**Hand hedge shears for home gardens**

People with small hedges want to trim them quietly, without a motor, cable or battery. They need two-handed hedge shears that they can work for half an hour at a time. They cut green shoots up to 5 mm thick in quick strokes, often with their hands close to the hedge. Shoots must not slide out toward the tips. Each stroke must end softly, without jarring the wrists or trapping the fingers. The edges must go on cutting cleanly as the joint wears, and the user must be able to retighten it with an ordinary 13 mm spanner.

The shears meet rain and sap, and spend the winter in an unheated shed. They are sold in a carton that fits a 600 mm shelf.

The maker is a garden hand-tool works. It has no room to store work while a joint sets, and no fitters to match cutting parts in pairs.

| Target | Value |
|---|---|
| Yearly volume | 50,000 |
| Factory cost | at most €9 |
| Length when shut | at most 600 mm |
| Mass | at most 1.0 kg |
| Cutting length | at least 170 mm |
| Force at the middle of the cutting length, with 100 N from each hand | at least 170 N |
| Space between the grips when shut | at least 40 mm |
| Underside of the grips above the underside of the blades, at the middle of the hand | at least 25 mm |
| Grip thickness | 25 to 40 mm |
| Pull along each grip without loosening | 500 N |

# The design

## What one stroke asks of the levers

A hand is about 90 mm wide, so its middle sits 45 mm from the end of the grip. Three loads matter: 100 N from each hand while cutting, the same 100 N against the closing stop, and a 500 N pull along a grip.

**1. Two plain levers crossing at one bolt.** The brief asks for 170 N from 100 N, a ratio of 1.7. A geared or linked pair could give more, but it adds joints that wear and cost money. Plain levers reach the ratio within 600 mm, so they win.

**2. A 195 mm edge and hands 250 mm behind the bolt.** The middle of the edge is 117 mm from the bolt, so 100 × 250 / 117 = 214 N. Pivot friction takes an estimated 10 N a hand, which leaves about 190 N. Drawing the shears out to the full 600 mm would give about 270 N. But it adds some 0.09 kg of handle and moves the hands a third further in every stroke. I stop at 511 mm.

**3. Shanks cranked by 12 degrees.** With straight shanks the lower grip would hang about 13 mm below the blades, and the knuckles would drag in the hedge. At 10 degrees the grips clear the blades' underside by 25 mm, with nothing to spare. At 12 degrees they clear it by 32 mm.

**4. The two bends are 17 mm apart.** The blades lie one on the other, which puts the mid-planes of their unground shanks 3.6 mm apart. Bending the upper shank 3.6 / tan 12° = 17 mm further back brings both shanks into one plane, so the closing stops meet squarely.

## Keeping two strips of steel in shear

**5. Blades blanked from 4 mm C45 strip.** Forging could taper the thickness, but it needs costlier tooling and more grinding to get a true inner face. The cost aim decides for strip. Blade, shank and tang are one piece. The inner face is ground by 0.2 mm, which leaves 3.8 mm at the blade.

**6. Each blade is bowed 0.7 mm toward its mate.** Two flat blades would need matching by hand, because a slight outward bend leaves a gap that folds shoots instead of cutting them. Bowed blades press on each other where they cross. For a blade 28 mm wide, 3EI × 0.7 / 197³ gives about 7 N at the tip. The real tip tapers and presses a little less.

**7. Wavy edges with a 30 degree bevel.** Each edge has three shallow troughs, staggered between the blades. A trough lessens the angle between the edges locally, which should keep a shoot put. The bevels are on the outer faces, so the sharp edges run in the shearing plane.

## A pivot meant to stay tight as it wears

**8. A disc spring under the lock nut.** The hands push about 44 mm above the joint plane and try to pry the blades apart about their sides, 17 mm from the bolt: 100 × 44 / 17 = 260 N at the bolt. The bow adds an estimated 55 N. The spring is set to about 800 N. A nut tightened straight onto the washer would stretch the bolt by only about 0.001 mm at that force, so the slightest wear would slacken it. With the spring, an estimated 640 N remains after 0.04 mm of wear.

**9. A bolt keyed to one blade.** An 8.38 mm square neck sits in the lower blade's 8.5 mm square hole. The upper blade turns on a plain 8.38 mm journal, so it never rubs on thread. The nut's nylon ring holds the setting. The M8 nut takes the 13 mm spanner.

## Grips that must not work loose

**10. Oak handles on short steel tangs.** Running the strip to the end of the grip, between riveted scales, would add about 0.13 kg and bring the shears close to 1 kg. I chose an 82 mm tang. With the hand about 180 mm from the shoulder, the 14 × 4 mm root carries 100 × 180 / (4 × 14² / 6) = 138 MPa, and the narrower section at the first barb at most about 170 MPa. Soft C45 yields well above that, but fatigue at the barb's notch must be worked out.

**11. Driven in, not glued.** Glue must set, which the brief rules out, and a cross rivet adds a hole and an operation. The tang tapers from 14 to 12 mm and goes into a plain 11 mm bore, so its edges cut their own seat and stop the handle twisting. Three pairs of barbs resist the pull.

**12. A ferrule round the nose.** The tang wedges the oak apart, so a 0.6 mm steel cup hoops it. The cup's rim is rolled into a groove, and the shank's shoulder shuts it in.

## Ending the stroke softly

**13. Two rubber bumpers 62 mm behind the bolt.** A full grip puts 100 × 250 / 62 = 400 N on them. They meet face to face when the tips have crossed by 2 mm. Each snaps over a barbed tab on its shank, with no screw. Both are the same piece, so one mould serves.

## Making 50,000 pairs

- **Blades (C45):** pierced and blanked, shank bent, bow rolled, hardened from tip to heel only, inner face ground, painted, bevel ground last. This asks for one thickness, a bend radius of two thicknesses and 0.6 mm of stock along the edge. The waves, hole and bend differ, so there are two dies.
- **Handles (oak):** turned, drilled and varnished. The grain runs along the axis and the bore suits a stock drill.
- **Ferrules (DC01):** drawn in three stages, pierced, trimmed and nickel plated. The wall opens toward the mouth.
- **Bumpers (TPU, 95 Shore A):** injection moulded, parted at the pocket's mouth so that the wall can swell off the core.
- **Pivot bolt (23MnB4):** cold headed, thread rolled, tempered and zinc plated.
- **Bought:** M8 washer to ISO 7089, disc spring 16 × 8.2 × 0.9 mm to DIN 2093, M8 lock nut, 9.2 mm high.

## Putting a pair together

1. Press a ferrule onto each handle and roll its rim in.
2. Drive each handle onto its tang until the ferrule meets the shoulder.
3. Push a bumper over each tab.
4. Put the bolt through the lower blade from below, then lay on the upper blade.
5. Add washer, disc spring (hollow side down) and nut.
6. Run the nut down to the spring, then turn it one flat further: 1.25 / 6 = 0.21 mm of squeeze.
7. Oil the pivot and make a test cut.

## Check against the brief

| Target | Verdict |
|---|---|
| Volume | Not shown: the processes suit 50,000 pairs a year, but machine hours must be worked out |
| Cost | Not costed against €9, and must be before release; strip blades, plain levers, snap-on bumpers and glueless handles serve it |
| Length | Met: 511 mm of 600, leaving 89 for the carton |
| Mass | Met: I aimed for 770 g, but the pieces add up to about 830 g of 1000 (blades 530, handles 230, the rest 70) |
| Cutting length | Met: 195 mm (at least 170) |
| Force at mid-edge | Met: about 190 N after friction (at least 170) |
| Space between grips | Met: 49 mm at their front ends, over 100 mm at the rear (at least 40), so gripping fingers stay clear |
| Grip height | Met: 32 mm (at least 25) |
| Grip thickness | Met: about 30 to 33.5 mm (25 to 40) |
| 500 N pull | To be tested, also after wet and dry spells; 5 MPa on the tang's edges × 590 mm² × friction of 0.4 suggests 1.2 kN |
| 13 mm spanner | Met: 13 mm across the nut's flats |
| 5 mm shoots, no sliding, soft stop, half an hour's work | To be tested on a hedge |
| Clean cut, unmatched blades, worn pivot | To be tested; the spring's 640 N exceeds the 315 N of prying |
| Rain, sap, winter shed | Open: see the oiling below |

Weak spots still open:

- The bow leaves an estimated 0.13 mm between the shut blades behind the point where they cross, to be checked in the test cut.
- Nothing limits opening until the blades meet at 116 degrees, far beyond a working stroke; the buyer must be asked whether that needs a stop.
- At the tip the force falls to about 105 N, so if 5 mm shoots fail there, the handles must be lengthened.
- The pivot has no seal and the ground bevel no paint. Both need oil. Ask the buyer whether users will see to it; if not, blades and bolt must be stainless.

design.py (build123d, millimetres) builds the pieces and their assembly, and ends with product, the parts list, where each made piece names the folder of its shop programs. Its other words: bodies: what moves as one, the first standing still; joins: how the copies of a body hold; joints: a tree, each at 0 in the pose drawn; holds_by: the pair that keeps a setting, or hand, or load; stops: copies that meet at the end of a range; order: each copy with the way it comes from, and how far; show: about six seconds of the product at work; stands: false if it is held, hung or bolted down; set: formed after fitting; yearly: how many are made in a year; spec: the ratings, loads, sizes and flows of such a product.

FILE: design.py
"""Hedge shears with wavy blades, oak handles and elastomer bumpers."""
from math import degrees, radians, tan

from build123d import *


OPEN = 44
WIDEST = 116  # no stop of its own: the upper blade's back meets the end of the lower one's ground face
UPPER, LOWER = 1, -1  # the way a shank is bent from its blade's inner face

# Blades in the flat: pivot at the origin, tip toward -x, edge toward +y, inner face at z = 0.
# Corners are (x, y, radius).
STRIP = 4
GROUND = 0.2  # comes off the inner face
THICK, MID = STRIP - GROUND, STRIP / 2 - GROUND
EDGE_START, EDGE_END = (-19, 15), (-213.5, 1)  # shut, the tips cross by 2
# The bow: each tip stands 0.7 toward the other blade, so the edges are sprung together where they cross
BOW_X, BOW_L, BOW_R = EDGE_START[0], 197, 28000
BOW = degrees(BOW_L / BOW_R)
ON_CHORD = Pos(X=BOW_X) * Rot(Y=-BOW / 2) * Pos(X=-BOW_X)  # the bevel runs straight from heel to tip
# Troughs and crests of the cutting edges, staggered between the two blades.
WAVES = {UPPER: [(-41, 12), (-65, 14), (-97, 11), (-120, 12), (-150, 8.5), (-175, 7.5)],
         LOWER: [(-32, 13.5), (-48, 14.5), (-70, 12.5), (-98, 14), (-127, 11.5), (-160, 11)]}
BEVEL = 30  # wedge angle
EDGE_STOCK = 0.6  # the blank's torn rim, which the bevel takes off
BACK, TIP_R = [(-213.5, -3), (-172, -15), (-128, -19)], 2.6
LUG_END, LUG_Y, BUMPER_X = 71.5, 8.5, 62.5  # the lug carries the bumper
HEEL = [(24.5, -16.5, 3), (30, -7, 10), (31.5, 0, 4), (43, LUG_Y, 8)]
SHANK = [(58, 41), (42, 34.5), (20, 23.5), (2, 17)]  # its outer edge
TAB = [(2.8, 0, 0.8), (4.3, -3.3, 1.2), (2.5, -5.5, 1)]  # half of the bumper's barbed tab
SHOULDER, SHOULDER_W, SPLAY = (75.5, 35), 21, 9  # where the ferrule seats, and the angle of the handle
# The tang is a barbed wedge, driven into the handle's narrower bore: its edges bed in the oak all along
TANG_L, TANG_W, TANG_END_W, TANG_ROOT_R, TANG_LEAD, TANG_TIP_W = 82, 14, 12, 2, 8, 8
BARBS, BARB_L, BARB_H = (24, 36, 48), 8, 0.8
BEND, BEND_R, BEND_K = 12, 8, 0.43  # lifts the knuckles off the hedge
BEND_L = radians(BEND) * (BEND_R + BEND_K * STRIP)
BEND_X = {LOWER: 34}
BEND_X[UPPER] = BEND_X[LOWER] + 2 * MID / tan(radians(BEND))  # brings both shanks and bumpers into one plane
HOLE, HOLE_R = 8.5, 1  # reamed in the upper blade, square in the lower

# Pivot: ISO metric thread M8 x 1.25
BOLT_D, PITCH, BOLT_L, THREAD_L, BOLT_POINT = 8, 1.25, 22, 13.5, 0.7
HEAD_D, HEAD_H, HEAD_R, NECK_L = 17, 4, 3, 3.2
JOURNAL_D, JOURNAL_END = HOLE - 0.12, 2 * THICK - 0.4  # the upper blade turns on this plain length
WASHER_D, WASHER_BORE, WASHER_T = 16, 8.4, 1.6  # ISO 7089
SPRING_D, SPRING_BORE, SPRING_T, SPRING_FREE_H = 16, 8.2, 0.9, 1.25  # disc spring DIN 2093 A 16
SPRING_H = SPRING_FREE_H - 0.2  # the nut sets it to about 800 N, which leaves 0.15 of travel
NUT_AF, NUT_HEX_H, NUT_H, NUT_COLLAR_D, NUT_EDGE = 13, 6.8, 9.2, 12.2, 1
INSERT_D, INSERT_DEPTH = 9.6, 0.6  # the nylon ring lies sunk in the nut's collar

# Ferrule and handle: z runs along the tang from the shank's shoulder. Corners are (r, z, radius).
FERRULE_L, FERRULE_D, FERRULE_MOUTH_D, FERRULE_R = 34, 27.5, 30.5, 2
WALL = 0.6
SLOT_L, SLOT_W, SLOT_R = TANG_W + 2 * TANG_ROOT_R - 0.5, STRIP + 0.4, 0.4
TIGHT = 0.1  # interference of the nose in the ferrule
RIM_START, RIM_DEPTH = FERRULE_L - 1.5, 0.8  # the ferrule's rim is rolled into a groove of the nose
GRIP_START, HANDLE_L = FERRULE_L + 0.5, 227
GRIP = [(16, GRIP_START, 0.8), (17, 75, 800), (14.5, 168, 600), (16.6, HANDLE_L, 10)]
BORE_D, BORE_L, BORE_LEAD, DRILL_POINT = 11, 86, 2, 118

# Bumper: z runs from the striking face to the rounded back.
BUMPER_D, BUMPER_L, BUMPER_BACK_R, BUMPER_RIM_R = 17, 17, 6.5, 1.5
DIMPLE_D, DIMPLE_DEPTH, DIMPLE_R, DRAFT = 8, 1.2, 0.5, 0.2
POCKET_W = STRIP - 0.4  # pinches the shank


def round_corners(sketch, corners):
    for x, y, radius in corners:
        fillet(sketch.vertices().sort_by_distance((x, y, 0))[0], radius)


def points(corners):
    return [corner[:2] for corner in corners]


def tab_corners(x, y):
    return [(x - u, y + v, r) for u, v, r in TAB] + [(x + u, y + v, r) for u, v, r in TAB[::-1]]


def tang_corners():
    """Shoulders and barbed tang, from the shank's inner edge round to its outer edge."""
    taper = (TANG_W - TANG_END_W) / 2 / (TANG_L - TANG_LEAD)
    half = [(0, SHOULDER_W / 2, 1), (0, TANG_W / 2, TANG_ROOT_R)]
    for at in BARBS:
        side = TANG_W / 2 - taper * at
        half += [(at - BARB_L, side + taper * BARB_L, 2), (at, side - BARB_H, 1), (at + BARB_H, side, 1)]
    half += [(TANG_L - TANG_LEAD, TANG_END_W / 2, 2), (TANG_L, TANG_TIP_W / 2, 2)]
    both = [(u, -v, r) for u, v, r in half] + half[::-1]
    placed = [(Vector(SHOULDER) + Vector(u, v).rotate(Axis.Z, SPLAY), r) for u, v, r in both]
    return [(p.X, p.Y, r) for p, r in placed]


def cutting_edge(way, stock=0):
    with BuildLine() as edge:
        Spline([(x, y + stock) for x, y in (EDGE_START, *WAVES[way], EDGE_END)])
    return edge.edge()


def blade_outline(way):
    corners = [*HEEL, *tab_corners(BUMPER_X, LUG_Y), (LUG_END, LUG_Y, 1), *tang_corners()]
    edge = cutting_edge(way, EDGE_STOCK)
    with BuildSketch() as outline:
        with BuildLine():
            add(edge)
            RadiusArc(edge @ 1, BACK[0], -TIP_R)
            ThreePointArc(*BACK)
            Polyline(BACK[-1], *points(corners))
            Spline(corners[-1][:2], *SHANK, edge @ 0)
        make_face()
        round_corners(outline, corners)
    return outline.face()


def bent(way, share=1):
    """Where the flat shank goes after this share of the bend."""
    centre = MID + way * (BEND_R + STRIP / 2)
    return Pos(BEND_X[way], 0, centre) * Rot(Y=-way * BEND * share) * Pos(-BEND_X[way] - BEND_L * share, 0, -centre)


def wheel_path(way):
    """The cutting edge, and the grinding wheel's run-out past the tip."""
    edge = cutting_edge(way)
    return Wire([edge, Edge.make_line(edge @ 1, edge @ 1 + (edge % 1) * STRIP)])


def make_blade(way):
    outline, path, run = blade_outline(way), wheel_path(way), 1 / tan(radians(BEVEL))
    with BuildPart() as blank:
        with BuildSketch(Plane.XY.offset(-GROUND)):
            add(outline)
        extrude(amount=STRIP, dir=(0, 0, 1))
    with BuildPart() as bevel:
        with BuildSketch(Plane(path @ 0, x_dir=(0, 0, 1), z_dir=path % 0)):
            Polygon((-1, run), (STRIP, -STRIP * run), (STRIP, run), align=None)
        sweep(path=path)
    # The blank is bent behind the pivot: bowed front, knee, tilted shank.
    across = {share: Plane.YZ.offset(BEND_X[way] + BEND_L * share) for share in (0, 0.5, 1)}
    knee = [bent(way, share) * section(blank.part, plane).face() for share, plane in across.items()]
    shank = bent(way) * split(blank.part, across[1], Keep.TOP)
    with BuildPart() as blade:
        with BuildSketch(Plane.XZ):  # the front from the side, as bowed and ground
            with BuildLine():
                inner, outer = [CenterArc((BOW_X, -BOW_R), BOW_R + z, 90, BOW) for z in (0, THICK)]
                Line(inner @ 1, outer @ 1)
                Polyline(inner @ 0, (BEND_X[way], 0), (BEND_X[way], THICK), outer @ 0)
            make_face()
        extrude(amount=BOW_L, both=True)
        extrude(outline, amount=STRIP, both=True, mode=Mode.INTERSECT)
        loft(knee)
        add(shank)
        add(ON_CHORD * bevel.part, mode=Mode.SUBTRACT)
        with BuildSketch():  # pivot hole
            if way == UPPER:
                Circle(HOLE / 2)
            else:
                RectangleRounded(HOLE, HOLE, HOLE_R)
        extrude(amount=STRIP, mode=Mode.SUBTRACT)
    return blade.part


def make_upper_blade():
    return make_blade(UPPER)


def make_lower_blade():
    return make_blade(LOWER)


def ferrule_radius(z):
    return (FERRULE_D + (FERRULE_MOUTH_D - FERRULE_D) * z / FERRULE_L) / 2


def ferrule_cone(inset, length=FERRULE_L):
    """The ferrule's outside as a solid, or with an inset of one wall its inside."""
    with BuildPart() as cone:
        with Locations((0, 0, inset)):
            Cone(ferrule_radius(inset) - inset, ferrule_radius(length) - inset, length - inset,
                 align=(Align.CENTER, Align.CENTER, Align.MIN))
        fillet(cone.edges().sort_by(Axis.Z)[0], FERRULE_R - inset)
    return cone.part


def ferrule_cup():
    """The ferrule before its rim is rolled in."""
    with BuildPart() as cup:
        add(ferrule_cone(0))
        add(ferrule_cone(WALL), mode=Mode.SUBTRACT)
        with BuildSketch():
            RectangleRounded(SLOT_L, SLOT_W, SLOT_R)
        extrude(amount=WALL, mode=Mode.SUBTRACT)
    return cup.part


def make_ferrule():
    start, end = ferrule_radius(RIM_START), ferrule_radius(RIM_START) - RIM_DEPTH
    with BuildPart() as ferrule:
        add(ferrule_cup())
        split(bisect_by=Plane.XY.offset(RIM_START), keep=Keep.BOTTOM)
        with BuildSketch(Plane.XZ):
            Polygon((start - WALL, RIM_START), (start, RIM_START), (end, FERRULE_L), (end - WALL, FERRULE_L), align=None)
        revolve(axis=Axis.Z)
    return ferrule.part


def groove_radius():
    return ferrule_radius(RIM_START) - WALL - RIM_DEPTH


def handle_profile():
    front, root = [(ferrule_radius(z) - WALL + TIGHT / 2, z) for z in (WALL, GRIP_START)]
    with BuildSketch() as profile:
        Polygon((0, WALL), front, root, *points(GRIP), (0, HANDLE_L), align=None)
        round_corners(profile, [(*front, FERRULE_R), *GRIP])
    return profile.face()


def make_handle():
    bore = BORE_D / 2
    point = bore / tan(radians(DRILL_POINT / 2))
    with BuildPart() as handle:
        with BuildSketch(Plane.XZ):
            add(handle_profile())
            Polygon((0, WALL), (bore + BORE_LEAD, WALL), (bore, WALL + BORE_LEAD), (bore, BORE_L - point), (0, BORE_L),
                    align=None, mode=Mode.SUBTRACT)
            with Locations((groove_radius(), RIM_START)):  # groove for the ferrule's rim
                Rectangle(2 * RIM_DEPTH, GRIP_START - RIM_START, align=Align.MIN, mode=Mode.SUBTRACT)
        revolve(axis=Axis.Z)
    return handle.part


def make_bumper():
    corners = [(DIMPLE_D / 2 - DRAFT, DIMPLE_DEPTH, DIMPLE_R), (DIMPLE_D / 2, 0, DIMPLE_R),
               (BUMPER_D / 2 - DRAFT, 0, BUMPER_RIM_R), (BUMPER_D / 2 - DRAFT, BUMPER_L, BUMPER_BACK_R)]
    seam = (BUMPER_D / 2, LUG_Y)
    with BuildPart() as bumper:
        with BuildSketch(Plane.XZ) as profile:
            Polygon((0, DIMPLE_DEPTH), *points(corners[:-1]), seam, corners[-1][:2], (0, BUMPER_L), align=None)
            round_corners(profile, corners)
        revolve(axis=Axis.Z)
        with BuildSketch(Plane.XZ) as pocket:  # straddles the shank and takes its tab
            Polygon((-BUMPER_D, LUG_Y), *points(tab_corners(0, LUG_Y)), (BUMPER_D, LUG_Y),
                    (BUMPER_D, BUMPER_L), (-BUMPER_D, BUMPER_L), align=None)
            round_corners(pocket, tab_corners(0, LUG_Y))
        extrude(amount=POCKET_W / 2, both=True, mode=Mode.SUBTRACT)
    return bumper.part


def make_pivot_bolt():
    with BuildPart() as bolt:
        with BuildSketch():
            Circle(HEAD_D / 2)
        extrude(amount=-HEAD_H)
        fillet(bolt.edges().sort_by(Axis.Z)[0], HEAD_R)
        with BuildSketch():
            RectangleRounded(JOURNAL_D, JOURNAL_D, HOLE_R)
        extrude(amount=NECK_L)
        with BuildSketch():
            Circle(JOURNAL_D / 2)
        extrude(amount=JOURNAL_END)
        with BuildSketch():
            Circle(BOLT_D / 2)
        extrude(amount=BOLT_L)
        chamfer(bolt.edges().sort_by(Axis.Z)[-1], BOLT_POINT)
    return bolt.part


def make_washer():
    with BuildPart() as washer:
        with BuildSketch():
            Circle(WASHER_D / 2)
            Circle(WASHER_BORE / 2, mode=Mode.SUBTRACT)
        extrude(amount=WASHER_T)
    return washer.part


def make_disc_spring():
    bore, rim = SPRING_BORE / 2, SPRING_D / 2
    with BuildPart() as spring:
        with BuildSketch(Plane.XZ):
            Polygon((rim, 0), (rim, SPRING_T), (bore, SPRING_H), (bore, SPRING_H - SPRING_T), align=None)
        revolve(axis=Axis.Z)
    return spring.part


def make_lock_nut():
    with BuildPart() as nut:
        with BuildSketch():
            Circle(NUT_AF / 2 + NUT_EDGE + 0.1)
        extrude(amount=NUT_HEX_H)
        chamfer(nut.edges().filter_by(GeomType.CIRCLE), NUT_EDGE)
        with BuildSketch():
            RegularPolygon(NUT_AF / 2, 6, major_radius=False)
        extrude(amount=NUT_HEX_H, mode=Mode.INTERSECT)
        with BuildSketch():
            Circle(NUT_COLLAR_D / 2)
        extrude(amount=NUT_H)
        fillet(nut.edges().sort_by(Axis.Z)[-1], NUT_EDGE)
        with Locations((0, 0, NUT_H)):
            CounterBoreHole(BOLT_D / 2, INSERT_D / 2, INSERT_DEPTH)
    return nut.part


PIVOT = (0, 0, HEAD_H + THICK)  # between the blades' inner faces
ON_BLADE = Pos(PIVOT) * Pos(Z=THICK)
BLADE_AT = {LOWER: Pos(PIVOT) * Rot(X=180), UPPER: Pos(PIVOT) * Rot(Z=OPEN)}
HANDLE_AT = {way: at * bent(way) * Pos(*SHOULDER, MID) * Rot(Z=SPLAY) * Plane.YZ.location for way, at in BLADE_AT.items()}
BUMPER_AT = {way: at * bent(way) * Pos(BUMPER_X, 0, MID) * Rot(X=-90) for way, at in BLADE_AT.items()}

if __name__ == "__main__":
    handle, ferrule, bumper = make_handle(), make_ferrule(), make_bumper()
    assembly = Compound(children=[
        BLADE_AT[LOWER] * make_lower_blade(),  # Lower blade-1
        BLADE_AT[UPPER] * make_upper_blade(),  # Upper blade-1
        *[at * handle for at in HANDLE_AT.values()],  # Handle
        *[at * ferrule for at in HANDLE_AT.values()],  # Ferrule
        *[at * bumper for at in BUMPER_AT.values()],  # Bumper
        Pos(Z=HEAD_H) * make_pivot_bolt(),  # Pivot bolt-1
        ON_BLADE * make_washer(),  # Washer-1
        ON_BLADE * Pos(Z=WASHER_T) * make_disc_spring(),  # Disc spring-1
        ON_BLADE * Pos(Z=WASHER_T + SPRING_H) * Rot(Z=20) * make_lock_nut(),  # Lock nut-1
    ])


def half(way, blade, n):
    """One blade with its handle, ferrule and bumper, built aside."""
    along, back = Plane(HANDLE_AT[way]).z_dir, Plane(BUMPER_AT[way]).z_dir
    return [{"group": f"grip {n}", "steps": [{"put": [f"Handle-{n}"]},
                                             {"put": [f"Ferrule-{n}"], "from": -along, "travel": FERRULE_L + 5}]},
            {"group": f"half {n}", "steps": [{"put": [blade]},
                                             {"put": [f"@grip {n}"], "from": along, "travel": TANG_L + 5},
                                             {"put": [f"Bumper-{n}"], "from": -back, "travel": BUMPER_L}]}]


product = {
    "name": "Hedge shears",
    "yearly": 50000,
    "pieces": {
        "Lower blade": {"folder": "lower_blade", "material": "steel C45", "finish": "#807b81 paint"},
        "Upper blade": {"folder": "upper_blade", "material": "steel C45", "finish": "#807b81 paint"},
        "Handle": {"folder": "handle", "material": "oak", "finish": "oak"},
        "Ferrule": {"folder": "ferrule", "material": "steel DC01", "finish": "nickel", "set": True},
        "Bumper": {"folder": "bumper", "material": "TPU", "finish": "black rubber"},  # 95 Shore A
        "Pivot bolt": {"folder": "pivot_bolt", "material": "bolt steel 23MnB4", "finish": "zinc steel",
                       "threads": [{"male": True, "d": BOLT_D, "pitch": PITCH,
                                    "from": [0, 0, BOLT_L - THREAD_L], "to": [0, 0, BOLT_L]}]},
        "Washer": {"bought": "ISO7089 M8"},
        "Disc spring": {"bought": "disc spring DIN 2093 A 16 x 8.2 x 0.9, free height 1.25", "material": "spring steel",
                        "finish": "zinc steel"},
        "Lock nut": {"bought": "ISO7040 M8"},
    },
    "bodies": {"lower": ["Lower blade-1", "Handle-1", "Ferrule-1", "Bumper-1",
                         "Pivot bolt-1", "Washer-1", "Disc spring-1", "Lock nut-1"],
               "upper": ["Upper blade-1", "Handle-2", "Ferrule-2", "Bumper-2"]},
    "joins": [["Handle-1", "Lower blade-1", "press"], ["Handle-2", "Upper blade-1", "press"],
              ["Ferrule-1", "Handle-1", "crimp"], ["Ferrule-2", "Handle-2", "crimp"],
              ["Bumper-1", "Lower blade-1", "snap"], ["Bumper-2", "Upper blade-1", "snap"]],
    "joints": [{"name": "open", "type": "hinge", "on": "lower", "moves": "upper", "at": PIVOT, "axis": [0, 0, 1],
                "range": [-OPEN, WIDEST - OPEN], "holds_by": ["Washer-1", "Upper blade-1"]}],
    "stops": [{"joint": "open", "at": -OPEN, "between": ["Bumper-1", "Bumper-2"]},
              {"joint": "open", "at": WIDEST - OPEN, "between": ["Upper blade-1", "Lower blade-1"]}],
    "order": [*half(LOWER, "Lower blade-1", 1), *half(UPPER, "Upper blade-1", 2),
              {"put": ["@half 1"]},
              {"put": ["Pivot bolt-1"], "from": [0, 0, -1], "travel": BOLT_L + 5},
              *[{"put": [copy], "from": [0, 0, 1], "travel": BOLT_L + 5}
                for copy in ("@half 2", "Washer-1", "Disc spring-1", "Lock nut-1")]],
    "show": [{"move": {"open": to}, "seconds": 1} for to in (-OPEN, 10, -OPEN, 10, -OPEN, 0)],
    "stands": False,  # held in both hands
    "spec": {"grams": 770,
             "loads": [{"joint": "open", "newtons": 100},
                       {"on": "Handle-1", "newtons": 500, "way": Plane(HANDLE_AT[LOWER]).z_dir}]},
}
